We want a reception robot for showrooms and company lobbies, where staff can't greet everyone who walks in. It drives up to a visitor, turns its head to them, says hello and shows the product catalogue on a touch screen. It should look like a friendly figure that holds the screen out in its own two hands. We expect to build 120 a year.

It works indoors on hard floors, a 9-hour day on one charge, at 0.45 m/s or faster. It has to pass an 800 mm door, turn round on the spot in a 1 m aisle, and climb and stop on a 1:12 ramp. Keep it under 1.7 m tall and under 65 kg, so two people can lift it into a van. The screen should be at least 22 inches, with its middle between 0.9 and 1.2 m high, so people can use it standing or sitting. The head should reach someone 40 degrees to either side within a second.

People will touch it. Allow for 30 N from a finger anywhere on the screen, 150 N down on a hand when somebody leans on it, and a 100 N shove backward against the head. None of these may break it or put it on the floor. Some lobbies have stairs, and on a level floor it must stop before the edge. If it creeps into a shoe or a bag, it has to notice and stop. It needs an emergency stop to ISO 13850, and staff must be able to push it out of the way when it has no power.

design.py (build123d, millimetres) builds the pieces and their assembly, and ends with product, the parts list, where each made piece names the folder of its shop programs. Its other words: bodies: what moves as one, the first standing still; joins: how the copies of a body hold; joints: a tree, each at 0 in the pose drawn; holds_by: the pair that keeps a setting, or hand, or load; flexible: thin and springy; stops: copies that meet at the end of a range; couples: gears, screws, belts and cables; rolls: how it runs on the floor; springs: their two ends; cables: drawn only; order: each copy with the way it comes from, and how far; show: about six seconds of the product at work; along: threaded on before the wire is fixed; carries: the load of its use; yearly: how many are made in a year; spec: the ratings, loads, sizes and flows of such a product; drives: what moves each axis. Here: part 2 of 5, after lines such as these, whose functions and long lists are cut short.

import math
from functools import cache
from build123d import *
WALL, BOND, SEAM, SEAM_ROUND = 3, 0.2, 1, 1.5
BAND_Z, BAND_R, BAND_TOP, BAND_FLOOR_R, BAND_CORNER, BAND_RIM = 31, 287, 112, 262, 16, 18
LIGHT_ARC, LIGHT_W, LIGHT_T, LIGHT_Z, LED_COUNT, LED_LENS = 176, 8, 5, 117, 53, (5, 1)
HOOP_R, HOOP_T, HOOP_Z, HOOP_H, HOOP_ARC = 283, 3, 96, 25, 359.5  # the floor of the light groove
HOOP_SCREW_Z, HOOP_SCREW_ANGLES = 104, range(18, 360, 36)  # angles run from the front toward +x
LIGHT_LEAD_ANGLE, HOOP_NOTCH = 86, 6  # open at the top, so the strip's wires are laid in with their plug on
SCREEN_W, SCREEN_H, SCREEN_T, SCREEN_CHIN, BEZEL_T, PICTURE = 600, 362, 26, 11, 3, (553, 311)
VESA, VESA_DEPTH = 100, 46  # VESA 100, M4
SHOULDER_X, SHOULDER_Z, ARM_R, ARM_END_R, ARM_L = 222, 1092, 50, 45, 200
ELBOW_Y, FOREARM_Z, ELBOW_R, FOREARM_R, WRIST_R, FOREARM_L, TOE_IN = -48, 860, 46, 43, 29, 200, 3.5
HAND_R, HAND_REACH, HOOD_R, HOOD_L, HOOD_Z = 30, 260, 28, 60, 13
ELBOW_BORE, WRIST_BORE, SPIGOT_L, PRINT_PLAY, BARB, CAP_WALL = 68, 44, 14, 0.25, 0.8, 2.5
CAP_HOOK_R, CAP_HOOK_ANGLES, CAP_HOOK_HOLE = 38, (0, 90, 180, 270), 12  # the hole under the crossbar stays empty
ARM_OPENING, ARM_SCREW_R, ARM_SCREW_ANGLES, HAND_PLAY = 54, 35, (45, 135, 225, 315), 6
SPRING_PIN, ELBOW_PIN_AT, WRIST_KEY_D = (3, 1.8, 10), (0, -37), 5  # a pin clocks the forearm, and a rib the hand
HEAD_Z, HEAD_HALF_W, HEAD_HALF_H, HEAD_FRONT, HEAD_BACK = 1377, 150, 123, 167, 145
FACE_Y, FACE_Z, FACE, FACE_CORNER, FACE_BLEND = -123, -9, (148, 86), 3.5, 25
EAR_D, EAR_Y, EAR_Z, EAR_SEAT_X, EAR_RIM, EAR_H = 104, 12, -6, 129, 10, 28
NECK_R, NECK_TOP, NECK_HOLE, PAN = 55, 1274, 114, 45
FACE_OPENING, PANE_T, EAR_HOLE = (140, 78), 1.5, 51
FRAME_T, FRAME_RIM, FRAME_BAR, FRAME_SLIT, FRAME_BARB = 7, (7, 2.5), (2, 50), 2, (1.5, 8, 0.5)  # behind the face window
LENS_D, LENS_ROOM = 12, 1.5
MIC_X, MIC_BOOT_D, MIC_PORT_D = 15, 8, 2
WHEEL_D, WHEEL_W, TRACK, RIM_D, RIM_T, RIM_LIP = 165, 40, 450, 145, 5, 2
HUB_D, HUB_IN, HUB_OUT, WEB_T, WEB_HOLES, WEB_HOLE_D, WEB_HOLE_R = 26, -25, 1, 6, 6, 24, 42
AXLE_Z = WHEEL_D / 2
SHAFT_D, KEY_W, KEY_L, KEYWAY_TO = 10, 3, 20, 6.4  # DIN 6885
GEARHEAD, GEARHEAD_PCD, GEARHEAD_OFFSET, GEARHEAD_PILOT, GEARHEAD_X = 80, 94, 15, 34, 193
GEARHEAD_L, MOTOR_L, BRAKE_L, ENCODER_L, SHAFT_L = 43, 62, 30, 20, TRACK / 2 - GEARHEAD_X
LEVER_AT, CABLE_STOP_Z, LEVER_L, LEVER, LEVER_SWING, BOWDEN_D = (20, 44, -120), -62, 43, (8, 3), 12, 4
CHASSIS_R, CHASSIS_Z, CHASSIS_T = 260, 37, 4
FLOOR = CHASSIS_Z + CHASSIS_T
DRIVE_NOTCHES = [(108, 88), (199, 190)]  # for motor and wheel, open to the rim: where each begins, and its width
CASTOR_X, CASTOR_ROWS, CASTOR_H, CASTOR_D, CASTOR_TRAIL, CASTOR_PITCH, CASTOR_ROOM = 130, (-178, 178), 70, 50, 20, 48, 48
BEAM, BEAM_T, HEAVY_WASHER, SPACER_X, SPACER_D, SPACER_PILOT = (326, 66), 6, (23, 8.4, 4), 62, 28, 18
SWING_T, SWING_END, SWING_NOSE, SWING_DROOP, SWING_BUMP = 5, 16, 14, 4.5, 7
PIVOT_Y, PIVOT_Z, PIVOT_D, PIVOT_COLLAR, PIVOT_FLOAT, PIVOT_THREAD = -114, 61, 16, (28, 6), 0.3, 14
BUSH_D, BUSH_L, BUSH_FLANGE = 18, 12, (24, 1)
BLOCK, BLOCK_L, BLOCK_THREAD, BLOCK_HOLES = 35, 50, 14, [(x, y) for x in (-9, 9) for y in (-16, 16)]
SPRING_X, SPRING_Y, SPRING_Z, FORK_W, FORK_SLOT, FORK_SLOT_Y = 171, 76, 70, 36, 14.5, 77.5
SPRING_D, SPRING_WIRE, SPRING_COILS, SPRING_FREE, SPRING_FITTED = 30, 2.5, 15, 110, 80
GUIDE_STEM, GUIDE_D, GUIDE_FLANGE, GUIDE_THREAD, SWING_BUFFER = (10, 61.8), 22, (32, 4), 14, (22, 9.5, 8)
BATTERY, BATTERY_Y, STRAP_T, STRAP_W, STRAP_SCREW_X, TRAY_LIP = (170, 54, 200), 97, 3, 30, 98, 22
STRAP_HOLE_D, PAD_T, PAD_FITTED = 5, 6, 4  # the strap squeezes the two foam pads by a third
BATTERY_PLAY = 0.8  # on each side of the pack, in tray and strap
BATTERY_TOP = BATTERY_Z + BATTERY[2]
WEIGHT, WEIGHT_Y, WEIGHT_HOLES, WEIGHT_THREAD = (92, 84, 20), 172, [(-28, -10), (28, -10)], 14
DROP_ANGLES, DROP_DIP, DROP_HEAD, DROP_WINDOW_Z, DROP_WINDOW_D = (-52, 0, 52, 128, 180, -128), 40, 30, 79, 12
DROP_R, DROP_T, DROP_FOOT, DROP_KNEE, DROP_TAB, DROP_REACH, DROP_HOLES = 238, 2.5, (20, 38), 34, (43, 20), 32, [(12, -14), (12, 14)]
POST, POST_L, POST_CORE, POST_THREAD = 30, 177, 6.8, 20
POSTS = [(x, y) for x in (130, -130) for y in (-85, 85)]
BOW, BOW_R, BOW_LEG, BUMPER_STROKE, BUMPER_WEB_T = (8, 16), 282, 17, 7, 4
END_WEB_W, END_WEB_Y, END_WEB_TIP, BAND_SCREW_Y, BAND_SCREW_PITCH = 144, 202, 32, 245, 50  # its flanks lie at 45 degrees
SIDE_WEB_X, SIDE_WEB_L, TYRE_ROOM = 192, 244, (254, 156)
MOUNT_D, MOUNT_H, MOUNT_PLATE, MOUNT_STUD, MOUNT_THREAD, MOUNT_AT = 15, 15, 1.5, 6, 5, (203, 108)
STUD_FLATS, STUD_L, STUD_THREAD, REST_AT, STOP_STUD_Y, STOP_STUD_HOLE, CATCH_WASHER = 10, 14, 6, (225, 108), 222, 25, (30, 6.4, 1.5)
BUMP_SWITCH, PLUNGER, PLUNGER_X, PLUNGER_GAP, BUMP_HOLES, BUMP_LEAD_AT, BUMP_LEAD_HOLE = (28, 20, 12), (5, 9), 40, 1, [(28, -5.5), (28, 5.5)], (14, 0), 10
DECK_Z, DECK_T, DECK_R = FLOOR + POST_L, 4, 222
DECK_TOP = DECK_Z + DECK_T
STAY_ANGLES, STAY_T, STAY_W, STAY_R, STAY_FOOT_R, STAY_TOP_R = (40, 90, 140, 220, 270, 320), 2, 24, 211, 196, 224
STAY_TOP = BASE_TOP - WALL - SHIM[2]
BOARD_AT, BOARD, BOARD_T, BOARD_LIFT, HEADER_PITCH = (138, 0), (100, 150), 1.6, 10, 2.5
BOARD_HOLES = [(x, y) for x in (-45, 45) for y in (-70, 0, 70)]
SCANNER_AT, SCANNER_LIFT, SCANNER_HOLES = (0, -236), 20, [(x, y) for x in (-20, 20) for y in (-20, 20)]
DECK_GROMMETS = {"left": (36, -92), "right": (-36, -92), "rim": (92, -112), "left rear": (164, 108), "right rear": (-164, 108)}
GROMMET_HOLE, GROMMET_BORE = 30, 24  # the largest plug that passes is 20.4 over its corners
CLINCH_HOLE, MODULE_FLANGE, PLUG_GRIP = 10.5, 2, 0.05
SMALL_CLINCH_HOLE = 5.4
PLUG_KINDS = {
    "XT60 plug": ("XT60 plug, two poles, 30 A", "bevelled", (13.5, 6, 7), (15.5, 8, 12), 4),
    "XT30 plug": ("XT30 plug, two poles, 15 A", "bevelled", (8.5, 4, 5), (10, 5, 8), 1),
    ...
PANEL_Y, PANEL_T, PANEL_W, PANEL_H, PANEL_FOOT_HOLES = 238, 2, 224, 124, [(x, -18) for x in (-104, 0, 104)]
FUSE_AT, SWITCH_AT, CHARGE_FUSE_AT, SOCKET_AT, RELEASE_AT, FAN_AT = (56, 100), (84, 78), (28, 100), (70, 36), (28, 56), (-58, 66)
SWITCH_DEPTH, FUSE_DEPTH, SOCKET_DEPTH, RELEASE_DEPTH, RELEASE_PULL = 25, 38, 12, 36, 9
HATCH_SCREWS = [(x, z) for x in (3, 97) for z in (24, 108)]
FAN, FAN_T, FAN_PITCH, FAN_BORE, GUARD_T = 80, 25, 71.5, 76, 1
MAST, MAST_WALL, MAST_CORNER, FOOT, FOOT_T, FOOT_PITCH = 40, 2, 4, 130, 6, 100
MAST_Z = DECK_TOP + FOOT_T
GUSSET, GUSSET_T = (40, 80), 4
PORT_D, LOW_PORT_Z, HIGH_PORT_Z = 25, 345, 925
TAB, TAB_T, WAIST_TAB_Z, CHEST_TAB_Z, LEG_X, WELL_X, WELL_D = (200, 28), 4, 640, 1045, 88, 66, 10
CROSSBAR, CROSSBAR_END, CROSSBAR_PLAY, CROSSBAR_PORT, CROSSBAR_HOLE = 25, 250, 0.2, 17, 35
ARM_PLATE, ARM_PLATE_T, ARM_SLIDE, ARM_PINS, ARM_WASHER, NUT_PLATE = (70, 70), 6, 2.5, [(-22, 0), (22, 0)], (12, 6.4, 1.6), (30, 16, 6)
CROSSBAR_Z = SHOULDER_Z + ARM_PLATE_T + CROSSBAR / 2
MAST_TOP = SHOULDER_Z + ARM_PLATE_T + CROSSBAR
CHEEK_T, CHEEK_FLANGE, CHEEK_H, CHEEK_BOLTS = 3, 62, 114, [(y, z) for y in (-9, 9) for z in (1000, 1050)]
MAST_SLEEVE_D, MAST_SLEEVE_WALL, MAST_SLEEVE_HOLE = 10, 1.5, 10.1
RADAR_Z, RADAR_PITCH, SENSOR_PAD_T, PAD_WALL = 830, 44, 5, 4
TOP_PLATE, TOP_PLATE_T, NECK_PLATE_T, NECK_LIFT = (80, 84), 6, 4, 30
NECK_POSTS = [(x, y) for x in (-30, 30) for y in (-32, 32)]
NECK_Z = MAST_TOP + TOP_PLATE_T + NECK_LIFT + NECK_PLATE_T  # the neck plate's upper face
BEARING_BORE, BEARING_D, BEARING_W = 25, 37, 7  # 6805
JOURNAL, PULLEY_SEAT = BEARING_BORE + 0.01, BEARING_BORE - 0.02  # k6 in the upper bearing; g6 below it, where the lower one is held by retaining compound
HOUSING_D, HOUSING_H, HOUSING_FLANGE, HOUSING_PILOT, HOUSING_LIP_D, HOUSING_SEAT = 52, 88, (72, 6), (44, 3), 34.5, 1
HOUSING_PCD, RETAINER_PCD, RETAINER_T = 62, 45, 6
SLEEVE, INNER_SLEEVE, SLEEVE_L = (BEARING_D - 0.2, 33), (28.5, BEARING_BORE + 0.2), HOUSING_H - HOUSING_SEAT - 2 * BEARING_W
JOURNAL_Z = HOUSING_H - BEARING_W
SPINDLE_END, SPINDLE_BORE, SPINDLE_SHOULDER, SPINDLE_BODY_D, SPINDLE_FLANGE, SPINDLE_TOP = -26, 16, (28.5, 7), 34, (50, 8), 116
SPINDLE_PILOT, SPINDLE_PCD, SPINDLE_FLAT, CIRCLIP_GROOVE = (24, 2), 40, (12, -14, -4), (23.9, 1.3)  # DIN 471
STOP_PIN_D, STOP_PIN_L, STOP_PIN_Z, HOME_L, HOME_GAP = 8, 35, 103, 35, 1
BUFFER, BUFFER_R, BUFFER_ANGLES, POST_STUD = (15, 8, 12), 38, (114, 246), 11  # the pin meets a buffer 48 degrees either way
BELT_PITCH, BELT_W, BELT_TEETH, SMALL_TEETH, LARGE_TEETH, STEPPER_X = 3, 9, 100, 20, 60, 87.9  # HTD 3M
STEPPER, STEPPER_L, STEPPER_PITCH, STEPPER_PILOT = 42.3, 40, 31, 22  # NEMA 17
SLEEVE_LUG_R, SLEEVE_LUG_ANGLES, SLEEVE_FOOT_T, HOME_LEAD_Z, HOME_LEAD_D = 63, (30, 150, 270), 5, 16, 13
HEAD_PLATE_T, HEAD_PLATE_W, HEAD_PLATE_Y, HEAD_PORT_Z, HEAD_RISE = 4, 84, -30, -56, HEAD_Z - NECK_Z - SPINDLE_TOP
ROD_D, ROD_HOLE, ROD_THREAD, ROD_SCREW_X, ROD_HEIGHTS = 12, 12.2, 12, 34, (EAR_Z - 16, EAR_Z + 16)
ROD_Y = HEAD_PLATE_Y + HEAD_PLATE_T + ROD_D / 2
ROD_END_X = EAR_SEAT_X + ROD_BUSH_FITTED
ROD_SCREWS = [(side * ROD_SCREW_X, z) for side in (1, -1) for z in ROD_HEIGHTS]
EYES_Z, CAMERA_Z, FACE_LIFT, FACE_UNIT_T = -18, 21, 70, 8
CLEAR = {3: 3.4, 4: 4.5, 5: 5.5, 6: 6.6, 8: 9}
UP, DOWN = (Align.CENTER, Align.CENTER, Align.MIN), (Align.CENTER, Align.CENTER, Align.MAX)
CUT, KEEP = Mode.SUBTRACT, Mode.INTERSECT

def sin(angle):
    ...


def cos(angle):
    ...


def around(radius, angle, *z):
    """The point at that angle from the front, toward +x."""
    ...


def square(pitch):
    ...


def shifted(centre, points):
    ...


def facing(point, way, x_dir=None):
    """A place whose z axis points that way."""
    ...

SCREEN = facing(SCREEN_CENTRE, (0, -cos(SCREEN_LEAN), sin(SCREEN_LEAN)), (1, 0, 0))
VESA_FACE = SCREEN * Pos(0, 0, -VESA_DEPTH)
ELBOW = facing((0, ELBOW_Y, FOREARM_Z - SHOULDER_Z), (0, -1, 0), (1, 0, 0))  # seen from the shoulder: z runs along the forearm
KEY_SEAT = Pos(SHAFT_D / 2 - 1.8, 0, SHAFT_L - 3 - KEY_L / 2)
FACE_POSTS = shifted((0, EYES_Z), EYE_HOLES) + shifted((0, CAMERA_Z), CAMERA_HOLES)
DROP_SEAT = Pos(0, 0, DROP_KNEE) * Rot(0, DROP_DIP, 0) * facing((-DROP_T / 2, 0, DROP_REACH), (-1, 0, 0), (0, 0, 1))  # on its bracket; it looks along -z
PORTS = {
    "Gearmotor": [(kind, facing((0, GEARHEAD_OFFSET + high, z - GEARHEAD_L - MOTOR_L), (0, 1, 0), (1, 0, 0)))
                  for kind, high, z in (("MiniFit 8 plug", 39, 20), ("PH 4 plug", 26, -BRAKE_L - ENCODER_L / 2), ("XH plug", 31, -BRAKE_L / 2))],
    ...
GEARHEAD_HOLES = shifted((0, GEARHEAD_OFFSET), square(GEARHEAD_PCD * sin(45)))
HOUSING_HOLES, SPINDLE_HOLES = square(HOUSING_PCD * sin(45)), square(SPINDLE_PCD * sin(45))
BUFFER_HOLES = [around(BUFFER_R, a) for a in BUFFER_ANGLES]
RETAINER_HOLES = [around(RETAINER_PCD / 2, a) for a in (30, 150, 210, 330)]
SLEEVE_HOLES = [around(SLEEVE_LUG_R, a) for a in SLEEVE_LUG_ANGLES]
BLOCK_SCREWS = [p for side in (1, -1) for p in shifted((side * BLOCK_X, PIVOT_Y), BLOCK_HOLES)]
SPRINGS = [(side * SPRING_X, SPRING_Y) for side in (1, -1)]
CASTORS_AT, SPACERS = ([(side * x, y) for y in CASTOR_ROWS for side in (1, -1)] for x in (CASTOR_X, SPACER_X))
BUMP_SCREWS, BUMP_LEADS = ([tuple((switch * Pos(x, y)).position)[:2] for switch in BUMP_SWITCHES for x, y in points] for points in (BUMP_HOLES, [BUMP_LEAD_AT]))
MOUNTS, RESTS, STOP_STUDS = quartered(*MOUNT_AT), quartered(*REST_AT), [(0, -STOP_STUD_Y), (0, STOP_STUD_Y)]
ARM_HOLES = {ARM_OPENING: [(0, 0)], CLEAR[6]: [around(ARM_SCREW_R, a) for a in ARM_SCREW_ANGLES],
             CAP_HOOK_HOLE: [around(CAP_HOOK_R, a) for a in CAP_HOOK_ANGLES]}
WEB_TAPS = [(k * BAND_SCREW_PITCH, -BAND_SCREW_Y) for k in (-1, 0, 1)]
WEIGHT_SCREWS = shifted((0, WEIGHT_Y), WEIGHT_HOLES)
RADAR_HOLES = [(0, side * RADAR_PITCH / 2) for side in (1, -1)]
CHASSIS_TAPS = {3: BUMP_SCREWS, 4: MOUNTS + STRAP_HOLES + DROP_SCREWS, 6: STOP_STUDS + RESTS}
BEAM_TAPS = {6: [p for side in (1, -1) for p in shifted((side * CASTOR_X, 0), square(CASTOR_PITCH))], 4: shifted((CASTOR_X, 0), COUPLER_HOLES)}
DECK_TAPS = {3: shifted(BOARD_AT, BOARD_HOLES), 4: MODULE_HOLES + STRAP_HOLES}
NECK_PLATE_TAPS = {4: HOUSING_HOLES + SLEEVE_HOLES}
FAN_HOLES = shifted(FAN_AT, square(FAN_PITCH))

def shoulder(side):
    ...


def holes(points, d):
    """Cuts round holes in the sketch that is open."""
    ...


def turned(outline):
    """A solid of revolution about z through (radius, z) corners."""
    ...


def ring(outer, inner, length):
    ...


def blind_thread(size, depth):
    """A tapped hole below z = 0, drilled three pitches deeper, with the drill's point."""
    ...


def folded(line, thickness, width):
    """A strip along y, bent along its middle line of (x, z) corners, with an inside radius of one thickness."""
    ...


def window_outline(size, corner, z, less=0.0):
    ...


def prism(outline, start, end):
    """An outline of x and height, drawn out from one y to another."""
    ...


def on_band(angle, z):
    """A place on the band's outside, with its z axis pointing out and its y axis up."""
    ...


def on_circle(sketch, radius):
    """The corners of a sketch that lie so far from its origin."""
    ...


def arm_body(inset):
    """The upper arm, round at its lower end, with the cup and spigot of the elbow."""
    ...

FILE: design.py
def make_upper_arm():
    with BuildPart() as arm:
        add(arm_body(0))
        add(arm_body(WALL), mode=CUT)
        for d, points in ARM_HOLES.items():
            with Locations(*points):
                Cylinder(d / 2, 3 * WALL, mode=CUT)
        with Locations(ELBOW * Pos(*ELBOW_PIN_AT)):
            Cylinder(SPRING_PIN[0] / 2, 3 * WALL, mode=CUT)
    return arm.part


def make_nut_plate():
    """Bonded under the top of the upper arm"""
    with BuildPart() as plate:
        with BuildSketch():
            SlotOverall(*NUT_PLATE[:2])
            holes([(0, 0)], 6)
        extrude(amount=NUT_PLATE[2])
    return plate.part


def snap_hook(hole, thick, arc, high):
    """Hangs down from that height and catches under the +x side of a round hole in a wall. Both its ramps let a hand move it"""
    edge, back, tip = hole / 2 + BARB, hole / 2 - 0.1, -WALL - 5
    with BuildPart() as hook:
        with BuildSketch(Plane.XZ.rotated((0, 0, -arc / 2))):
            Polygon((back - 0.7 * thick, tip), (back - 0.6, tip), (edge, -WALL - 1.5), (edge, -WALL - 1), (back, -WALL), (back, high), (back - thick, high), align=None)
        revolve(axis=Axis.Z, revolution_arc=arc)
    return hook.part


def make_shoulder_cap():
    hood = facing((0, 0, HOOD_Z), (-1, 0, 0), (0, 0, -1))
    with BuildPart() as hooks:
        with Locations(*[Pos(*around(CAP_HOOK_R, angle)) * Rot(0, 0, angle - 90) for angle in CAP_HOOK_ANGLES[:-1]]):
            add(snap_hook(CAP_HOOK_HOLE, 5, 100, ARM_R - 10))
        Sphere(ARM_R - 1, mode=KEEP)
    with BuildPart() as cap:
        for inset, mode in ((0, Mode.ADD), (CAP_WALL, CUT)):
            Sphere(ARM_R - inset, rotation=(0, 90, 0), mode=mode)
            with Locations(hood):
                Cylinder(HOOD_R - inset, HOOD_L, align=UP, mode=mode)
        split(bisect_by=Plane.XY)
        add(hooks.part)
    return cap.part


def forearm_body(inset):
    with BuildPart() as solid:
        with BuildSketch(Plane.XZ) as section:
            with BuildLine():
                side = TangentArc((FOREARM_R - inset, inset), (WRIST_R - inset, FOREARM_L - inset), tangent=(0, 1))
                Polyline(side @ 1, (0, FOREARM_L - inset), (0, inset), side @ 0)
            make_face()
            if not inset:
                fillet(section.vertices().sort_by(Axis.X)[2:], SEAM_ROUND)
        revolve(axis=Axis.Z)
    return solid.part


def make_forearm():
    with BuildPart() as forearm:
        add(forearm_body(0))
        add(forearm_body(WALL), mode=CUT)
        for d, z in ((ELBOW_BORE, 0), (WRIST_BORE, FOREARM_L)):
            with Locations((0, 0, z)):
                Cylinder(d / 2, 3 * WALL, mode=CUT)
        for d, at in ((SPRING_PIN[0], ELBOW_PIN_AT), (WRIST_KEY_D, (0, -WRIST_BORE / 2, FOREARM_L))):
            with Locations(at):
                Cylinder(d / 2, 3 * WALL, mode=CUT)
    return forearm.part


def hand_body(inset):
    """Ball, cuff and spigot, notched for the lower edge of the screen."""
    wrist, spigot = FOREARM_L - HAND_REACH, WRIST_BORE / 2 - BOND - inset
    end, room = wrist - SPIGOT_L - inset, 2 * (HAND_PLAY + inset)
    with BuildPart() as solid:
        Sphere(HAND_R - inset)
        add(turned([(0, end), (spigot - 1, end), (spigot, end + 1), (spigot, wrist + inset), (WRIST_R - inset, wrist + inset), (WRIST_R - 6 - inset, -8), (0, -8)]))
        for side in (1, -1):
            seen_from_hand = (shoulder(side) * ELBOW * Pos(0, 0, HAND_REACH)).inverse() * SCREEN
            with Locations(seen_from_hand * Pos(0, -SCREEN_CHIN / 2, -SCREEN_T / 2)):
                Box(SCREEN_W, SCREEN_H + SCREEN_CHIN + room, SCREEN_T + room, mode=CUT)
    return solid.part


def make_hand():
    with BuildPart() as hand:
        add(hand_body(0))
        with Locations((0, -WRIST_BORE / 2, FOREARM_L - HAND_REACH)):
            Cylinder(WRIST_KEY_D / 2 - BOND, 2 * WALL, align=DOWN)
        add(hand_body(WALL), mode=CUT)
    return hand.part


def make_neck_sleeve():
    with BuildPart() as sleeve:
        add(ring(2 * NECK_R, 2 * (NECK_R - WALL), NECK_TOP - NECK_Z))
        with Locations(facing((0, NECK_R, HOME_LEAD_Z), (0, 1, 0))):  # way out for the home switch's lead
            Cylinder(HOME_LEAD_D / 2, 4 * WALL, mode=CUT)
    return sleeve.part


def make_sleeve_foot():
    """Bonded round the sleeve"""
    with BuildPart() as foot:
        with BuildSketch():
            Circle(SLEEVE_LUG_R + 2)
            with Locations(*SLEEVE_HOLES):
                Circle(7)
            holes(SLEEVE_HOLES, CLEAR[4])
            holes([(0, 0)], 2 * NECK_R + BOND)
        extrude(amount=SLEEVE_FOOT_T)
    return foot.part


@cache
def head_body(inset):
    """The ovoid with its flat face and the two seats for the ears."""
    half_width, front, back = HEAD_HALF_W - inset, HEAD_FRONT - inset, HEAD_BACK - inset
    with BuildPart() as round_head:
        with BuildSketch() as section:
            Ellipse(half_width, front)
            split(bisect_by=Plane.XZ)
            add(split(Ellipse(half_width, back, mode=Mode.PRIVATE), Plane.ZX, mode=Mode.PRIVATE))
            with Locations((0, FACE_Y + inset)):
                Rectangle(2 * half_width, back - 0.05 - FACE_Y - inset, align=Align.MIN, mode=KEEP)
            fillet(section.vertices().group_by(Axis.Y)[0].sort_by(Axis.X)[-1], FACE_BLEND - inset)
        revolve(axis=Axis.Y)
    flatten = Matrix([[1, 0, 0, 0], [0, 1, 0, 0], [0, 0, (HEAD_HALF_H - inset) / half_width, 0]])
    with BuildPart() as seat:
        with Locations((0, 0, -inset)):
            Cylinder(EAR_D / 2 + SEAM / 2 + inset, 40, align=UP)
        if inset:
            fillet(seat.edges().sort_by(Axis.Z)[0], inset)
    with BuildPart() as solid:
        add(round_head.part.rotate(Axis.Y, 80).transform_geometry(flatten))
        with Locations(*ear_seats()):
            add(seat.part, mode=CUT)
        rims = [edge for edge in solid.edges().filter_by(GeomType.BSPLINE) if abs(edge.center().X) > EAR_SEAT_X - 3 * WALL]
        fillet(rims, 1.3 if inset else 2)
    return solid.part


def ear_seats():
    return [facing((side * EAR_SEAT_X, EAR_Y, EAR_Z), (side, 0, 0), (0, 0, 1)) for side in (1, -1)]


def rod_ends():
    return [facing((side * EAR_SEAT_X, ROD_Y, z), (side, 0, 0)) for side in (1, -1) for z in ROD_HEIGHTS]


def make_head_shell():
    with BuildPart() as shell:
        add(head_body(0))
        add(head_body(WALL), mode=CUT)
        Cylinder(NECK_HOLE / 2, 2 * HEAD_HALF_H, align=DOWN, mode=CUT)
        add(prism(window_outline(FACE, FACE_CORNER, FACE_Z), FACE_Y - 1, FACE_Y + PANE_T), mode=CUT)
        add(prism(window_outline(FACE_OPENING, FACE_CORNER, FACE_Z), FACE_Y, FACE_Y + 3 * WALL), mode=CUT)
        for d, places in ((EAR_HOLE, ear_seats()), (ROD_HOLE, rod_ends())):
            with Locations(*places):
                Cylinder(d / 2, 3 * WALL, mode=CUT)
    return shell.part


def ear_body(inset):
    with BuildPart() as solid:
        with BuildSketch(Plane.XZ) as section:
            with BuildLine():
                dome = TangentArc((0, EAR_H - inset), (EAR_D / 2 - inset, EAR_RIM - inset / 2), tangent=(1, 0))
                Polyline(dome @ 1, (EAR_D / 2 - inset, 0), (0, 0), dome @ 0)
            make_face()
            fillet(section.vertices().group_by(Axis.X)[-1].sort_by(Axis.Y)[-1], 8 - inset)
        revolve(axis=Axis.Z)
    return solid.part


def make_ear():
    with BuildPart() as ear:
        add(ear_body(0))
        add(ear_body(CAP_WALL), mode=CUT)
        with PolarLocations(0, 4):
            add(snap_hook(EAR_HOLE, 3, 30, EAR_H - 5))
    return ear.part


def make_face_window():
    with BuildPart() as pane:
        extrude(window_outline(FACE, FACE_CORNER, 0, PRINT_PLAY), amount=PANE_T)
        with Locations((0, CAMERA_Z - FACE_Z)), GridLocations(2 * MIC_X, 0, 2, 1):  # ports for the microphones
            Hole(MIC_PORT_D / 2)
    return pane.part


def make_face_frame():
    """Bonded behind the face window. A barb on a spring bar at each end holds it in the head, dry or swollen, and a suction cup pulls it out"""
    wide, high = (side - 2 * PRINT_PLAY for side in FACE_OPENING)
    (bar_t, bar_l), (barb, barb_w, land), edge, lip = FRAME_BAR, FRAME_BARB, FACE_OPENING[0] / 2, WALL - PANE_T
    with BuildPart() as frame:
        with BuildSketch():
            RectangleRounded(wide, high, FACE_CORNER)
            RectangleRounded(wide - 2 * FRAME_RIM[0], high - 2 * FRAME_RIM[1], 2, mode=CUT)
            with GridLocations(wide - 2 * bar_t - FRAME_SLIT, 0, 2, 1):
                SlotOverall(bar_l, FRAME_SLIT, rotation=90, mode=CUT)
            holes([(0, CAMERA_Z - FACE_Z)], LENS_D + 2 * LENS_ROOM)
        extrude(amount=-FRAME_T)
        with GridLocations(wide, 0, 2, 1):  # keeps the bars clear of the adhesive
            Box(2 * bar_t + FRAME_SLIT, bar_l - FRAME_SLIT, 1, mode=CUT)
        with BuildSketch(Plane.XZ):
            Polygon((wide / 2, -FRAME_T), (edge + barb, -lip - barb - land), (edge + barb, -lip - barb), (wide / 2, PRINT_PLAY - lip), align=None)
            mirror(about=Plane.YZ)
        extrude(amount=barb_w / 2, both=True)
    return frame.part


def make_monitor_case():
    with BuildPart() as case:
        with BuildSketch(Plane.XY.offset(-BEZEL_T)):
            with Locations((0, -SCREEN_CHIN / 2)):
                RectangleRounded(SCREEN_W, SCREEN_H + SCREEN_CHIN, 5)
        extrude(amount=BEZEL_T - SCREEN_T)
        fillet(case.edges().group_by(Axis.Z)[0], 4)
        with BuildSketch(Plane.XY.offset(-SCREEN_T)):  # the hump over its boards
            RectangleRounded(320, 230, 30)
        extrude(amount=SCREEN_T - VESA_DEPTH, taper=25)
        with Locations((0, 0, -VESA_DEPTH)):
            with Locations(*square(VESA)):
                Cylinder(2, 10, align=UP, mode=CUT)
            with GridLocations(226, 10, 2, 12):
                Box(44, 3, 4, mode=CUT)
        sockets("Monitor case")
    return case.part


def make_monitor_bezel():
    with BuildPart() as bezel:
        with BuildSketch():
            RectangleRounded(SCREEN_W - 2, SCREEN_H - 2, 3)
            Rectangle(*PICTURE, mode=CUT)
        extrude(amount=-BEZEL_T)
    return bezel.part


def make_monitor_panel():
    with BuildPart() as panel:
        with Locations((0, 0, -BEZEL_T)):
            Box(*PICTURE, 1, align=UP)
    return panel.part


def make_light_strip():
    """It lies round the hoop, with a lens over each LED."""
    (lens_d, lens_h), pitch = LED_LENS, LIGHT_ARC / LED_COUNT
    with BuildPart() as strip:
        with BuildSketch(Plane.XZ.rotated((0, 0, -90 - LIGHT_ARC / 2))) as section:
            with Locations((HOOP_R + LIGHT_T / 2, 0)):
                Rectangle(LIGHT_T, LIGHT_W)
            fillet(section.vertices().group_by(Axis.X)[-1], 1)
        revolve(axis=Axis.Z, revolution_arc=LIGHT_ARC)
        with PolarLocations(HOOP_R + LIGHT_T - BOND, LED_COUNT, (pitch - LIGHT_ARC) / 2 - 90, LIGHT_ARC):
            Cone(lens_d / 2, lens_d / 4, lens_h + BOND, rotation=(0, 90, 0), align=UP)
    return strip.part


def make_light_hoop():
    with BuildPart() as hoop:
        with BuildSketch(Plane.XZ.rotated((0, 0, -90 - HOOP_ARC / 2))):
            with Locations((HOOP_R, HOOP_Z)):
                Rectangle(HOOP_T, HOOP_H, align=(Align.MAX, Align.MIN))
        revolve(axis=Axis.Z, revolution_arc=HOOP_ARC)
        with Locations(*[on_band(a, HOOP_SCREW_Z) for a in HOOP_SCREW_ANGLES]):
            Cylinder(1.5, 20, mode=CUT)
        with BuildSketch(Plane.XZ.rotated((0, 0, LIGHT_LEAD_ANGLE))):
            with Locations((0, LIGHT_Z + HOOP_H / 2)):
                SlotCenterToCenter(HOOP_H, HOOP_NOTCH, rotation=90)
        extrude(amount=BAND_R, mode=CUT)
    return hoop.part


# ================================================================ Chassis, mast and neck drive

def tapped(taps):
    for size, points in taps.items():
        holes(points, size)


def make_chassis_plate():
    with BuildPart() as plate:
        with BuildSketch() as outline:
            Circle(CHASSIS_R)
            for start, wide in DRIVE_NOTCHES:
                with PolarLocations(start, 2):
                    RectangleRounded(CHASSIS_R, wide, 8, align=(Align.MIN, Align.CENTER), mode=CUT)
            holes(CASTORS_AT, 2 * CASTOR_ROOM)
            fillet(on_circle(outline, CHASSIS_R), 3)
            holes(POSTS + SPACERS, CLEAR[8])
            holes(BLOCK_SCREWS + SPRINGS + WEIGHT_SCREWS, CLEAR[6])
            holes(BUMP_LEADS, BUMP_LEAD_HOLE)
            tapped(CHASSIS_TAPS)
        extrude(amount=CHASSIS_T)
    return plate.part


@cache
def make_left_swing_arm():
    """Carries the gearmotor between its pivot and a bent fork that the spring stands on."""
    half, middle = GEARHEAD / 2 + 4, SWING_T / 2
    low, top = (AXLE_Z + GEARHEAD_OFFSET + side * half for side in (-1, 1))
    nose, knee, fork_x = PIVOT_Y - SWING_NOSE, SPRING_Z + 2 * SWING_T, SPRING_X - GEARHEAD_X
    with BuildPart() as arm:
        with BuildSketch(Plane.YZ) as outline:
            Polygon((nose, PIVOT_Z - SWING_END), (PIVOT_Y + SWING_END, PIVOT_Z - SWING_END), (-half, low), (half, low), (half, knee), (SPRING_Y + FORK_W / 2, knee),
                    (SPRING_Y + FORK_W / 2, knee + SWING_END), (half, top), (-half, top), (nose, PIVOT_Z + SWING_END), align=None)
            fillet(outline.vertices().sort_by_distance((SPRING_Y + FORK_W / 2, knee))[1:], 6)
            holes([(PIVOT_Y, PIVOT_Z)], PIVOT_D)
            holes([(0, AXLE_Z)], GEARHEAD_PILOT + 0.3)
            holes(shifted((0, AXLE_Z), GEARHEAD_HOLES), CLEAR[5])
        extrude(amount=SWING_T)
        with Locations((0, SPRING_Y, 0)):
            add(folded([(fork_x - SWING_END, SPRING_Z - middle), (middle, SPRING_Z - middle), (middle, knee)], SWING_T, FORK_W))
        with BuildSketch(Plane.XY.offset(SPRING_Z)):
            with Locations((fork_x - SWING_END, FORK_SLOT_Y)):
                SlotCenterToCenter(2 * SWING_END, FORK_SLOT)
        extrude(amount=-SWING_T, mode=CUT)
    return arm.part


def make_right_swing_arm():
    with BuildPart() as arm:
        mirror(make_left_swing_arm(), about=Plane.YZ)
    return arm.part


def make_pivot_block():
    with BuildPart() as block:
        Box(BLOCK, BLOCK_L, BLOCK, align=UP)
        with Locations(facing((0, 0, PIVOT_Z - FLOOR), (1, 0, 0))):
            Hole(BUSH_D / 2)
        chamfer(block.edges().filter_by(GeomType.CIRCLE), 0.5)
        with Locations(*[facing((x, y, 0), (0, 0, -1)) for x, y in BLOCK_HOLES]):
            add(blind_thread(6, BLOCK_THREAD), mode=CUT)
    return block.part


def bumper_outline(inset):
    """The front bow lies about the robot's axis, and the rear one stands out behind shell and hatch by more than the stroke."""
    with BuildSketch() as outline:
        with Locations((0, BOW_LEG)):
            SlotCenterToCenter(2 * BOW_LEG, 2 * (BOW_R - inset), rotation=90)
    return outline.sketch


def make_bumper_bow():
    with BuildPart() as bow:
        with BuildSketch():
            add(bumper_outline(0))
            add(bumper_outline(BOW[0]), mode=CUT)
        extrude(amount=BOW[1])
        split(bisect_by=Plane.XZ.offset(-BOW_LEG))
    return bow.part


def end_web(turn):
    """Carries the band, works two bump switches with its flanks, and has a wide hole round a stop stud."""
    half, tip = END_WEB_W / 2, END_WEB_TIP / 2
    side = [(tip, -END_WEB_Y), (half, tip - half - END_WEB_Y), (half, -2 * BOW_R)]
    with BuildPart() as web:
        with BuildSketch() as outline:
            Polygon(*side[::-1], *[(-x, y) for x, y in side], align=None)
            fillet(outline.vertices(), 6)
            add(bumper_outline(BOW[0]), rotation=turn, mode=KEEP)
            holes(STOP_STUDS[:1], STOP_STUD_HOLE)
            holes(WEB_TAPS, 4)
        extrude(amount=BUMPER_WEB_T)
    return web.part


def make_front_web():
    return end_web(0)


def make_rear_web():
    return end_web(180)


def make_side_web():
    """Hangs on two rubber mounts, 1 under the two studs that take the robot's weight when it leans on this side."""
    with BuildPart() as web:
        with BuildSketch() as outline:
            with Locations((SIDE_WEB_X, 0)):
                Rectangle(BOW_R, SIDE_WEB_L, align=(Align.MIN, Align.CENTER))
            Rectangle(*TYRE_ROOM, align=(Align.MIN, Align.CENTER), mode=CUT)
            fillet(outline.vertices(), 8)
            add(bumper_outline(BOW[0]), mode=KEEP)
            holes(MOUNTS[:2], CLEAR[4])
        extrude(amount=BUMPER_WEB_T)
    return web.part


def make_drop_bracket():
    middle, (foot, wide), (tab_l, tab_w) = DROP_T / 2, DROP_FOOT, DROP_TAB
    with BuildPart() as bracket:
        add(folded([(foot, middle), (0, middle), (0, DROP_KNEE), (tab_l * sin(DROP_DIP), DROP_KNEE + tab_l * cos(DROP_DIP))], DROP_T, wide))
        with BuildSketch(Plane.YZ):  # narrow above, so that a driver passes to the screws
            Polygon((wide / 2, 14), (wide / 2, DROP_KNEE + tab_l), (tab_w / 2, DROP_KNEE + tab_l), (tab_w / 2, DROP_KNEE - 10), align=None)
            mirror(about=Plane.YZ)
        extrude(amount=tab_l, both=True, mode=CUT)
        with Locations(*DROP_HOLES):
            Hole(CLEAR[4] / 2)
        with Locations(DROP_SEAT):
            Cylinder(6.15, 3 * DROP_T, mode=CUT)
    return bracket.part


def make_wheel_hub():
    rim, half, bore, boss, web = RIM_D / 2, WHEEL_W / 2, SHAFT_D / 2, HUB_D / 2, HUB_OUT - WEB_T
    with BuildPart() as hub:
        add(turned([(bore, HUB_IN + 0.5), (bore + 0.5, HUB_IN), (boss, HUB_IN), (boss, web), (rim - RIM_T, web), (rim - RIM_T, -half),
                    (rim + RIM_LIP, -half), (rim + RIM_LIP, RIM_LIP - half), (rim, RIM_LIP - half), (rim, half - 1), (rim - 1, half),
                    (rim - RIM_T, half), (rim - RIM_T, HUB_OUT), (bore, HUB_OUT)]))
        with PolarLocations(WEB_HOLE_R, WEB_HOLES):
            Hole(WEB_HOLE_D / 2)
        Box(KEYWAY_TO, KEY_W, 2 * WHEEL_W, align=(Align.MIN, Align.CENTER, Align.CENTER), mode=CUT)
    return hub.part


def make_tyre():
    with BuildPart() as tyre:
        with BuildSketch(Plane.XZ) as section:
            with Locations(((WHEEL_D + RIM_D) / 4, 0)):
                Rectangle((WHEEL_D - RIM_D) / 2, WHEEL_W - RIM_LIP)
            fillet(section.vertices().group_by(Axis.X)[-1], 6)
        revolve(axis=Axis.Z)
    return tyre.part


def make_castor_beam():
    with BuildPart() as beam:
        with BuildSketch():
            RectangleRounded(*BEAM, 12)
            holes([(side * SPACER_X, 0) for side in (1, -1)], SPACER_PILOT)
            tapped(BEAM_TAPS)
        extrude(amount=BEAM_T)
    return beam.part


# Outsides of turned pieces as (radius, z), from the free end toward the chuck
SPACER_L = CASTOR_H - FLOOR
SPACER_OUTSIDE = [(SPACER_PILOT / 2 - 0.8, SPACER_L + BEAM_T - 0.5), (SPACER_PILOT / 2 - 0.05, SPACER_L + BEAM_T - 1.25), (SPACER_PILOT / 2 - 0.05, SPACER_L),
                  (SPACER_D / 2, SPACER_L), (SPACER_D / 2, 0)]
PIN_END, PIN_R = -PIVOT_COLLAR[1] - BLOCK - 2 * BUSH_FLANGE[1] - PIVOT_FLOAT, PIVOT_D / 2 - 0.025
PIN_JOURNAL = [(PIN_R - 0.8, PIN_END), (PIN_R, PIN_END + 0.8), (PIN_R, -PIVOT_COLLAR[1]), (PIVOT_COLLAR[0] / 2, -PIVOT_COLLAR[1]), (PIVOT_COLLAR[0] / 2, 0)]
PIN_PILOT = [(PIN_R - 0.5, SWING_T - 0.5), (PIN_R, SWING_T - 1), (PIN_R, 0)]
GUIDE_SEAT = SPRING_Z + SPRING_FITTED - FLOOR
GUIDE_L = GUIDE_SEAT + GUIDE_FLANGE[1]

GUIDE_OUTSIDE = [(GUIDE_STEM[0] / 2 - 0.5, 0), (GUIDE_STEM[0] / 2, 0.5), (GUIDE_STEM[0] / 2, GUIDE_STEM[1]), (GUIDE_D / 2, GUIDE_STEM[1]),
                 (GUIDE_D / 2, GUIDE_SEAT), (GUIDE_FLANGE[0] / 2, GUIDE_SEAT), (GUIDE_FLANGE[0] / 2, GUIDE_L)]
HOUSING_UPPER = [(HOUSING_D / 2 - 0.5, HOUSING_H), (HOUSING_D / 2, HOUSING_H - 0.5), (HOUSING_D / 2, HOUSING_FLANGE[1]),
                 (HOUSING_FLANGE[0] / 2, HOUSING_FLANGE[1]), (HOUSING_FLANGE[0] / 2, 0)]
HOUSING_LOWER = [(HOUSING_PILOT[0] / 2 - 0.8, -HOUSING_PILOT[1]), (HOUSING_PILOT[0] / 2, 0.8 - HOUSING_PILOT[1]), (HOUSING_PILOT[0] / 2, 0)]
HOUSING_INSIDE = [(BEARING_D / 2 + 0.5, HOUSING_H), (BEARING_D / 2, HOUSING_H - 1), (BEARING_D / 2, HOUSING_SEAT),
                  (HOUSING_LIP_D / 2, HOUSING_SEAT), (HOUSING_LIP_D / 2, -HOUSING_PILOT[1])]
SPINDLE_LOWER = [(BEARING_BORE / 2 - 0.6, SPINDLE_END), (PULLEY_SEAT / 2, SPINDLE_END + 1), (PULLEY_SEAT / 2, JOURNAL_Z - 1), (JOURNAL / 2, JOURNAL_Z),
                 (JOURNAL / 2, HOUSING_H), (SPINDLE_SHOULDER[0] / 2, HOUSING_H), (SPINDLE_SHOULDER[0] / 2, HOUSING_H + SPINDLE_SHOULDER[1]),
                 (SPINDLE_BODY_D / 2, HOUSING_H + SPINDLE_SHOULDER[1]), (SPINDLE_BODY_D / 2, SPINDLE_TOP - SPINDLE_FLANGE[1]),
                 (SPINDLE_FLANGE[0] / 2, SPINDLE_TOP - SPINDLE_FLANGE[1]), (SPINDLE_FLANGE[0] / 2, SPINDLE_TOP)]
SPINDLE_UPPER = [(SPINDLE_PILOT[0] / 2 - 0.5, SPINDLE_TOP + SPINDLE_PILOT[1]), (SPINDLE_PILOT[0] / 2, SPINDLE_TOP + SPINDLE_PILOT[1] - 0.5),
                 (SPINDLE_PILOT[0] / 2, SPINDLE_TOP)]
HOUSING_THREAD = 8


def make_beam_spacer():
    with BuildPart() as spacer:
        add(turned([*SPACER_OUTSIDE, (CLEAR[8] / 2, 0), (CLEAR[8] / 2, SPACER_OUTSIDE[0][1])]))
    return spacer.part


def make_pivot_pin():
    """Screwed to the swing arm; it turns in the block's two bushes."""
    top = PIN_PILOT[0][1]
    with BuildPart() as pin:
        add(turned([*PIN_JOURNAL, *PIN_PILOT[::-1], (0, top), (0, PIN_END)]))
        with Locations(Pos(0, 0, top), facing((0, 0, PIN_END), (0, 0, -1))):
            add(blind_thread(8, PIVOT_THREAD), mode=CUT)
    return pin.part


def make_spring_guide():
    """Its flange holds the spring down, and its shoulder backs the buffer that stops the swing arm's fork."""
    with BuildPart() as guide:
        add(turned([*GUIDE_OUTSIDE, (0, GUIDE_L), (0, 0)]))
        with Locations(Rot(180, 0, 0)):
            add(blind_thread(6, GUIDE_THREAD), mode=CUT)
    return guide.part


def make_wheel_spring():
    return ring(SPRING_D, SPRING_D - 2 * SPRING_WIRE, SPRING_FITTED)


def make_battery_tray():
    wall, middle = BATTERY[1] / 2 + BATTERY_PLAY + STRAP_T / 2, STRAP_T / 2
    with BuildPart() as tray:
        add(folded([(-wall, TRAY_LIP), (-wall, middle), (wall, middle), (wall, TRAY_LIP)], STRAP_T, BATTERY[0] - 10), rotation=(0, 0, 90))
        with BuildSketch():
            RectangleRounded(2 * STRAP_SCREW_X + 18, STRAP_W, 4)
            holes([(side * STRAP_SCREW_X, 0) for side in (1, -1)], CLEAR[4])
        extrude(amount=STRAP_T)
    return tray.part


def make_battery_strap():
    leg, foot, top, end = BATTERY[0] / 2 + BATTERY_PLAY + STRAP_T / 2, STRAP_T / 2, BATTERY_TOP + PAD_FITTED - DECK_TOP + STRAP_T / 2, STRAP_SCREW_X + 9
    with BuildPart() as strap:
        add(folded([(-end, foot), (-leg, foot), (-leg, top), (leg, top), (leg, foot), (end, foot)], STRAP_T, STRAP_W))
        with GridLocations(2 * STRAP_SCREW_X, 0, 2, 1):
            Hole(STRAP_HOLE_D / 2)
    return strap.part


def make_battery_pad():
    with BuildPart() as cushion:
        with BuildSketch():
            RectangleRounded(BATTERY[0] - 12, STRAP_W, 4)
        extrude(amount=PAD_T)
    return cushion.part


def make_trim_weight():
    """Lies low and behind, against the weight of screen and arms."""
    with BuildPart() as weight:
        with BuildSketch():
            RectangleRounded(*WEIGHT[:2], 10)
        extrude(amount=WEIGHT[2])
        with Locations(*[facing((x, y, 0), (0, 0, -1)) for x, y in WEIGHT_HOLES]):
            add(blind_thread(6, WEIGHT_THREAD), mode=CUT)
    return weight.part


def post_section():
    """Slotted profile 30 x 30, slot 8, core for M8."""
    half = POST / 2
    slot = [(half, half - 1), (half, 4), (half - 2.2, 4), (half - 2.2, 8), (half - 4.8, 8), (half - 8.5, 4.3)]
    side = [(x, -y) for x, y in slot] + slot[::-1]
    return [(round(x * cos(a) - y * sin(a), 2), round(x * sin(a) + y * cos(a), 2)) for a in range(0, 360, 90) for x, y in side]


def make_post():
    with BuildPart() as post:
        with BuildSketch():
            Polygon(*post_section(), align=None)
            Circle(POST_CORE / 2, mode=CUT)
        extrude(amount=POST_L)
        with Locations((0, 0, 0), (0, 0, POST_L)):
            Cylinder(4, 2 * POST_THREAD, mode=CUT)
    return post.part


def make_deck():
    with BuildPart() as deck:
        with BuildSketch():
            Circle(DECK_R)
            with Locations((0, PANEL_Y / 2)):
                RectangleRounded(PANEL_W, PANEL_Y, 8)
            with Locations(SCANNER_AT):
                RectangleRounded(90, 64, 10)
            with Locations((156, -104), (-156, -104)):  # air rises through these
                SlotOverall(34, 16, rotation=90, mode=CUT)
            with Locations((0, BATTERY_Y)):
                RectangleRounded(BATTERY[0] + 3, BATTERY[1] + 3, 7, mode=CUT)
            holes(POSTS, CLEAR[8])
            holes(square(FOOT_PITCH), CLINCH_HOLE)
            holes(DECK_GROMMETS.values(), GROMMET_HOLE)
            holes(shifted(SCANNER_AT, SCANNER_HOLES), CLEAR[3])
            tapped(DECK_TAPS)
        extrude(amount=DECK_T)
    return deck.part


def make_shell_stay():
    low, high = STAY_T / 2, STAY_TOP - DECK_TOP - STAY_T / 2
    foot, top = STAY_FOOT_R - STAY_R, STAY_TOP_R - STAY_R
    with BuildPart() as stay:
        add(folded([(foot - 9, low), (0, low), (0, high), (top + 9, high)], STAY_T, STAY_W))
        for x, d in ((foot, CLEAR[4]), (top, SMALL_CLINCH_HOLE)):
            with Locations((x, 0)):
                Hole(d / 2)
    return stay.part


def make_rear_panel():
    middle = PANEL_T / 2
    with BuildPart() as panel:
        add(folded([(-28, middle), (-middle, middle), (-middle, PANEL_H)], PANEL_T, PANEL_W), rotation=(0, 0, 90))
        with Locations(*PANEL_FOOT_HOLES):
            Hole(CLEAR[4] / 2)
        with BuildSketch(Plane.XZ):
            for points, d in (([SWITCH_AT], 23), ([FUSE_AT, CHARGE_FUSE_AT], 12.3), ([SOCKET_AT, RELEASE_AT], 16.2), ([FAN_AT], FAN_BORE),
                              (FAN_HOLES, CLEAR[4]), (HATCH_SCREWS, SMALL_CLINCH_HOLE)):
                with Locations(*points):
                    Circle(d / 2)
        extrude(amount=PANEL_T, mode=CUT)
    return panel.part


def make_mast_foot():
    with BuildPart() as foot:
        with BuildSketch():
            RectangleRounded(FOOT, FOOT, 12)
            holes(square(FOOT_PITCH), CLEAR[8])
            holes([(0, 0)], PORT_D)
        extrude(amount=FOOT_T)
    return foot.part


def square_tube(side, length):
    with BuildPart() as tube:
        with BuildSketch():
            RectangleRounded(side, side, MAST_CORNER)
            RectangleRounded(side - 2 * MAST_WALL, side - 2 * MAST_WALL, MAST_CORNER - MAST_WALL, mode=CUT)
        extrude(amount=length)
    return tube.part


def crossbar_notch():
    """About the mast's top edge, with x along the mast."""
    with BuildSketch() as notch:
        RectangleRounded(2 * CROSSBAR, CROSSBAR + CROSSBAR_PLAY, MAST_CORNER)
    return notch.sketch


def make_mast():
    with BuildPart() as mast:
        add(square_tube(MAST, MAST_TOP - MAST_Z))
        with Locations(facing((0, 0, LOW_PORT_Z - MAST_Z), (1, 0, 0)), facing((0, 0, HIGH_PORT_Z - MAST_Z), (0, 1, 0))):
            Cylinder(PORT_D / 2, 2 * MAST, mode=CUT)
        with Locations(*[facing((0, y, z - MAST_Z), (1, 0, 0)) for y, z in CHEEK_BOLTS]):
            Cylinder(MAST_SLEEVE_HOLE / 2, 2 * MAST, mode=CUT)
        with BuildSketch(Plane((0, 0, MAST_TOP - MAST_Z), (0, 0, 1), (1, 0, 0))):
            add(crossbar_notch())
        extrude(amount=MAST, both=True, mode=CUT)
    return mast.part


def make_mast_sleeve():
    """Keeps a bolt of the screen brackets from crushing the tube."""
    return ring(MAST_SLEEVE_D, MAST_SLEEVE_D - 2 * MAST_SLEEVE_WALL, MAST)


def make_sensor_pad():
    with BuildPart() as plate:
        with BuildSketch():
            RectangleRounded(26, RADAR_PITCH + 12, 4)
            holes(RADAR_HOLES, 3)
        extrude(amount=SENSOR_PAD_T)
    return plate.part


def make_gusset():
    wide, high = GUSSET
    with BuildPart() as gusset:
        with BuildSketch():
            Polygon((6, 0), (wide, 0), (wide, 8), (8, high), (0, high), (0, 6), align=None)
        extrude(amount=GUSSET_T)
    return gusset.part


def make_mast_tab():
    with BuildPart() as tab:
        with BuildSketch():
            RectangleRounded(*TAB, 6)
            holes([(side * LEG_X, 0) for side in (1, -1)], CLEAR[4])
            holes([(side * WELL_X, 0) for side in (1, -1)], 4)
        extrude(amount=TAB_T)
    return tab.part


CROSSBAR_START = facing((-CROSSBAR_END, 0, CROSSBAR_Z), (1, 0, 0), (0, 1, 0))  # its y axis points up
PLATE_PINS = [shoulder(side) * facing((x, y, 0), (0, 0, -1)) for side in (1, -1) for x, y in ARM_PINS]


def make_crossbar():
    with BuildPart() as bar:
        add(square_tube(CROSSBAR, 2 * CROSSBAR_END))
        with Locations(facing((0, 0, CROSSBAR_END), (0, 1, 0))):  # way for the head's leads
            Hole(CROSSBAR_PORT / 2)
        with Locations(*[CROSSBAR_START.inverse() * pin for pin in PLATE_PINS]):
            Cylinder(SPRING_PIN[0] / 2, SPRING_PIN[2], align=DOWN, mode=CUT)
    return bar.part


def make_arm_plate():
    with BuildPart() as plate:
        with BuildSketch():
            RectangleRounded(*ARM_PLATE, 12)
            with Locations(*ARM_HOLES[CLEAR[6]]):
                SlotCenterToCenter(2 * ARM_SLIDE, CLEAR[6], rotation=90, mode=CUT)
            holes(ARM_PINS, SPRING_PIN[0])
        extrude(amount=ARM_PLATE_T)
    return plate.part


def make_top_plate():
    with BuildPart() as plate:
        with BuildSketch():
            RectangleRounded(*TOP_PLATE, 10)
            holes([(0, 0)], PORT_D)
            holes(NECK_POSTS, 5)
        extrude(amount=TOP_PLATE_T)
    return plate.part


@cache
def make_left_screen_bracket():
    """Built on the monitor's back: a cheek beside the mast and a flange for two VESA screws."""
    def seen(y, z):
        point = (VESA_FACE.inverse() * Pos(0, y, z)).position
        return point.Y, point.Z
    middle, low, high = MAST / 2 + CHEEK_T / 2, CHEEK_BOLTS[0][1] - 15, CHEEK_BOLTS[1][1] + 15
    with BuildPart() as bracket:
        add(folded([(CHEEK_FLANGE, -CHEEK_T / 2), (middle, -CHEEK_T / 2), (middle, -20)], CHEEK_T, CHEEK_H))
        with Locations((VESA / 2, VESA / 2), (VESA / 2, -VESA / 2)):
            Hole(CLEAR[4] / 2 + 0.25)
        with BuildSketch(Plane.YZ.offset(MAST / 2)):
            Polygon((CHEEK_H / 2, -20), (-CHEEK_H / 2, -20), seen(MAST / 2 - 1, low), seen(MAST / 2 - 1, high), align=None)
            holes([seen(*bolt) for bolt in CHEEK_BOLTS], CLEAR[6])
        extrude(amount=CHEEK_T, dir=(1, 0, 0))
    return bracket.part


def make_right_screen_bracket():
    with BuildPart() as bracket:
        mirror(make_left_screen_bracket(), about=Plane.YZ)
    return bracket.part


def make_neck_plate():
    with BuildPart() as plate:
        with BuildSketch():
            Circle(SLEEVE_LUG_R + 7)
            with Locations((STEPPER_X - 12, 0)):
                RectangleRounded(78, 50, 8)
            with Locations((STEPPER_X, 0)):  # slots to tighten the belt
                SlotOverall(STEPPER_PILOT + 3.4, STEPPER_PILOT + 0.4, mode=CUT)
                with Locations(*square(STEPPER_PITCH)):
                    SlotOverall(CLEAR[3] + 3, CLEAR[3], mode=CUT)
            holes([(0, 0)], HOUSING_PILOT[0] + 0.3)
            holes(NECK_POSTS, CLEAR[5])
            tapped(NECK_PLATE_TAPS)
        extrude(amount=NECK_PLATE_T)
    return plate.part


def make_neck_housing():
    with BuildPart() as housing:
        add(turned([*HOUSING_UPPER, *HOUSING_LOWER[::-1], *HOUSING_INSIDE[::-1]]))
        with Locations(*HOUSING_HOLES):
            Hole(CLEAR[4] / 2)
        with Locations(*[(x, y, HOUSING_H) for x, y in RETAINER_HOLES]):
            add(blind_thread(3, HOUSING_THREAD), mode=CUT)
    return housing.part


def make_bearing_spacer():
    return ring(*SLEEVE, SLEEVE_L)


def make_inner_spacer():
    """Between the inner rings. The spindle is pressed in against a tube under the lower ring, so no force passes the balls."""
    return ring(*INNER_SLEEVE, SLEEVE_L)


def make_stop_plate():
    """Holds the bearings down, and carries the two buffers and the home switch."""
    with BuildPart() as plate:
        with BuildSketch():
            Circle(HOUSING_D / 2 + 2)
            for angle in (*BUFFER_ANGLES, 180):
                with Locations(around(BUFFER_R - 8, angle)):
                    SlotOverall(34, 18, rotation=angle + 90)
            holes([(0, 0)], HOUSING_LIP_D)
            holes(RETAINER_HOLES, CLEAR[3])
            holes(BUFFER_HOLES, 6)
            holes([(0, BUFFER_R)], 8.2)
        extrude(amount=RETAINER_T)
    return plate.part


def make_neck_spindle():
    groove_d, groove_w = CIRCLIP_GROOVE
    flat, flat_low, flat_high = SPINDLE_FLAT
    with BuildPart() as spindle:
        add(turned([*SPINDLE_LOWER, *SPINDLE_UPPER[::-1], (SPINDLE_BORE / 2, SPINDLE_UPPER[0][1]), (SPINDLE_BORE / 2, SPINDLE_END)]))
        with Locations((0, 0, HOUSING_SEAT - groove_w)):
            add(ring(BEARING_D, groove_d, groove_w), mode=CUT)
        with Locations((flat, 0, flat_low)):  # flat for the pulley's set screw
            Box(5, BEARING_BORE, flat_high - flat_low, align=(Align.MIN, Align.CENTER, Align.MIN), mode=CUT)
        with Locations(facing((0, 0, STOP_PIN_Z), (0, 1, 0))):
            Cylinder(STOP_PIN_D / 2, SPINDLE_BODY_D, align=UP, mode=CUT)
        with Locations(*SPINDLE_HOLES):
            Hole(2)
    return spindle.part


def make_head_plate():
    """Stands on the spindle and passes through the head's neck hole. It carries the two rods, the eye display and the camera."""
    middle, top = HEAD_PLATE_T / 2, HEAD_RISE + CAMERA_Z + 10
    with BuildPart() as plate:
        add(folded([(26, middle), (HEAD_PLATE_Y + middle, middle), (HEAD_PLATE_Y + middle, top)], HEAD_PLATE_T, HEAD_PLATE_W), rotation=(0, 0, 90))
        Hole(SPINDLE_PILOT[0] / 2 + 0.15)
        with Locations(*SPINDLE_HOLES):
            Hole(CLEAR[4] / 2)
        with BuildSketch(Plane.XZ.offset(-HEAD_PLATE_Y)):
            for d, points in ((CLEAR[4], ROD_SCREWS), (3, FACE_POSTS), (PORT_D, [(0, HEAD_PORT_Z)])):
                with Locations(*shifted((0, HEAD_RISE), points)):
                    Circle(d / 2)
        extrude(amount=-HEAD_PLATE_T, mode=CUT)
    return plate.part


def make_head_rod():
    """Runs from ear to ear; the head shell hangs on the two."""
    with BuildPart() as rod:
        Cylinder(ROD_D / 2, 2 * ROD_END_X, align=UP)
        with Locations(Pos(0, 0, 2 * ROD_END_X), Rot(180, 0, 0)):
            add(blind_thread(4, ROD_THREAD), mode=CUT)
        with Locations(*[facing((0, 0, ROD_END_X + side * ROD_SCREW_X), (1, 0, 0)) for side in (1, -1)]):
            Hole(2)
    return rod.part


def make_base_board():
    with BuildPart() as board:
        with BuildSketch():
            Rectangle(*BOARD)
            holes(BOARD_HOLES, 3.2)
        extrude(amount=BOARD_T)
    return board.part


# ================================================================ Bought units

def plug_nose(kind, more=0.0):
    """The outline of a plug's nose: bevelled or ribbed on one side, so that it goes in one way only, or round."""
    _, form, (wide, thick, _), *_ = PLUG_KINDS[kind]
    with BuildSketch() as nose:
        if wide == thick:
            Circle((wide + more) / 2)
        elif form == "round":
            SlotOverall(wide + more, thick + more)
        else:
            Rectangle(wide + more, thick + more)
        if form == "bevelled":
            chamfer(nose.vertices().group_by(Axis.Y)[0], thick / 3)
        if form == "ribbed":
            Rectangle(2, thick / 2 + 0.7, align=(Align.CENTER, Align.MIN))
    return nose.sketch


@cache
def socket(kind):
    wide, thick, deep = PLUG_KINDS[kind][2]
    with BuildPart() as housing:
        Box(wide + 3, thick + 3, deep + 1, align=UP)
        with BuildSketch(Plane.XY.offset(1)):
            add(plug_nose(kind))
        extrude(amount=deep, mode=CUT)
    return housing.part


def sockets(unit):
    """Adds the unit's sockets to the part that is open."""
    for kind, place in PORTS[unit]:
        with Locations(place):
            add(socket(kind))


def make_plug(kind):
    nose, body = PLUG_KINDS[kind][2:4]
    with BuildPart() as plug:
        with BuildSketch(Plane.XY.offset(1)):
            add(plug_nose(kind, PLUG_GRIP))
        extrude(amount=nose[2])
        chamfer(plug.edges().group_by(Axis.Z)[0], 0.3)
        with Locations((0, 0, 1 + nose[2])):
            Box(*body, align=UP)
    return plug.part


def make_pivot_bush():
    bore, outside, (flange_d, flange_t) = PIVOT_D / 2, BUSH_D / 2 + 0.02, BUSH_FLANGE
    end = flange_t - BUSH_L
    return turned([(bore, end), (outside - 0.5, end), (outside, end + 0.8), (outside, 0), (flange_d / 2, 0), (flange_d / 2, flange_t), (bore, flange_t)])


def make_gearmotor():
    with BuildPart() as motor:
        with BuildSketch():
            with Locations((0, GEARHEAD_OFFSET)):
                RectangleRounded(GEARHEAD, GEARHEAD, 6)
        extrude(amount=-GEARHEAD_L - 8)
        with Locations((0, GEARHEAD_OFFSET, -GEARHEAD_L)):
            Cylinder(GEARHEAD / 2 - 2, MOTOR_L, align=DOWN)
            Cylinder(30, MOTOR_L + BRAKE_L, align=DOWN)
            Cylinder(25, MOTOR_L + BRAKE_L + ENCODER_L, align=DOWN)
        Cylinder(GEARHEAD_PILOT / 2, 3.5, align=UP)
        chamfer(motor.edges().group_by(Axis.Z)[-1], 0.8)
        Cylinder(7.55, 60, mode=CUT)
        with Locations(*GEARHEAD_HOLES):
            Cylinder(2.5, 12, align=DOWN, mode=CUT)
        with Locations(*[place for _, place in PORTS["Gearmotor"]]):
            Box(22, 14, 5, align=DOWN)
        sockets("Gearmotor")
        with Locations(LEVER_AT):  # the fork and pin of the brake's lever
            with Locations((0, -5)):
                Box(10, 20, 10)
            Box(LEVER[1] + 0.2, LEVER[0] + 3, 12, mode=CUT)
            Cylinder(1.5, 10, rotation=(0, 90, 0))
        with BuildSketch(Plane.XY.offset(CABLE_STOP_Z)):
            with Locations((LEVER_AT[0], LEVER_AT[1] + LEVER_L / 2)):
                SlotCenterToCenter(LEVER_L, 12, rotation=90)
            holes([(LEVER_AT[0], LEVER_AT[1] + LEVER_L)], BOWDEN_D + 1)
        extrude(amount=4)
    return motor.part


def make_brake_lever():
    with BuildPart() as lever:
        with BuildSketch(Plane.YZ):
            with Locations((LEVER_L / 2, 0)):
                SlotCenterToCenter(LEVER_L, LEVER[0])
            holes([(0, 0)], 3.1)
        extrude(amount=LEVER[1] / 2, both=True)
    return lever.part


def make_release_barrel():
    return turned([(5.05, -RELEASE_DEPTH), (7.4, -RELEASE_DEPTH), (7.4, -10), (8, -10), (8, 0), (10, 0), (10, 3), (5.05, 3)])


def make_release_knob():
    """Drawn out and given a quarter turn, it holds both brakes off."""
    with BuildPart() as knob:
        add(turned([(0, -RELEASE_DEPTH), (5, -RELEASE_DEPTH), (5, 3), (7, 3), (7, 20), (14, 24), (14, 32), (0, 32)]))
        fillet(knob.edges().group_by(Axis.Z)[-1], 4)
    return knob.part


def make_mount_stud():
    return turned([(0, MOUNT_STUD), (1.5, MOUNT_STUD), (2, MOUNT_STUD - 0.5), (2, 0), (MOUNT_D / 2, 0), (MOUNT_D / 2, -MOUNT_PLATE), (0, -MOUNT_PLATE)])


def make_mount_nut():
    plate, floor = MOUNT_PLATE - MOUNT_H, MOUNT_THREAD - MOUNT_H
    return turned([(2, -MOUNT_H), (MOUNT_D / 2, -MOUNT_H), (MOUNT_D / 2, plate), (3, plate), (3, floor + 1), (0, floor + 1), (0, floor), (2, floor)])


def make_mount_rubber():
    plate, bush = MOUNT_PLATE - MOUNT_H, MOUNT_THREAD + 1 - MOUNT_H
    return turned([(3, plate), (MOUNT_D / 2, plate), (MOUNT_D / 2, -MOUNT_PLATE), (0, -MOUNT_PLATE), (0, bush), (3, bush)])


def make_bump_switch():
    """It hangs under z = 0, with the tip of its plunger at x = 0; its slots set the gap."""
    with BuildPart() as switch:
        with BuildSketch():
            with Locations((PLUNGER[1], 0)):
                RectangleRounded(*BUMP_SWITCH[:2], 2, align=(Align.MIN, Align.CENTER))
            with Locations(*BUMP_HOLES):
                SlotCenterToCenter(4, CLEAR[3], mode=CUT)
        extrude(amount=-BUMP_SWITCH[2])
        with Locations(facing((0, 0, BAND_Z - BUMPER_WEB_T / 2 - CHASSIS_Z), (1, 0, 0))):
            Cylinder(PLUNGER[0] / 2, PLUNGER[1], align=UP)
        fillet(switch.edges().sort_by(Axis.X)[0], 1.5)
        with Locations(BUMP_LEAD_AT):  # the sleeve that guards its lead through the chassis
            Cylinder(2.5, 2 * CHASSIS_T, align=UP)
    return switch.part


def make_wheel_key(width=KEY_W):
    with BuildPart() as key:
        with BuildSketch(Plane.YZ):
            SlotOverall(KEY_L, width, rotation=90)
        extrude(amount=KEY_W)
    return key.part


def make_gearmotor_shaft():
    radius, shoulder_z = SHAFT_D / 2 - 0.01, SHAFT_L + HUB_IN
    with BuildPart() as shaft:
        add(turned([(0, -30), (7.5, -30), (7.5, shoulder_z), (radius, shoulder_z), (radius, SHAFT_L - 0.5), (radius - 0.5, SHAFT_L),
                    (2, SHAFT_L), (2, SHAFT_L - 12), (0, SHAFT_L - 12)]))
        with Locations(KEY_SEAT):
            add(make_wheel_key(KEY_W - 0.02), mode=CUT)  # P9
    return shaft.part
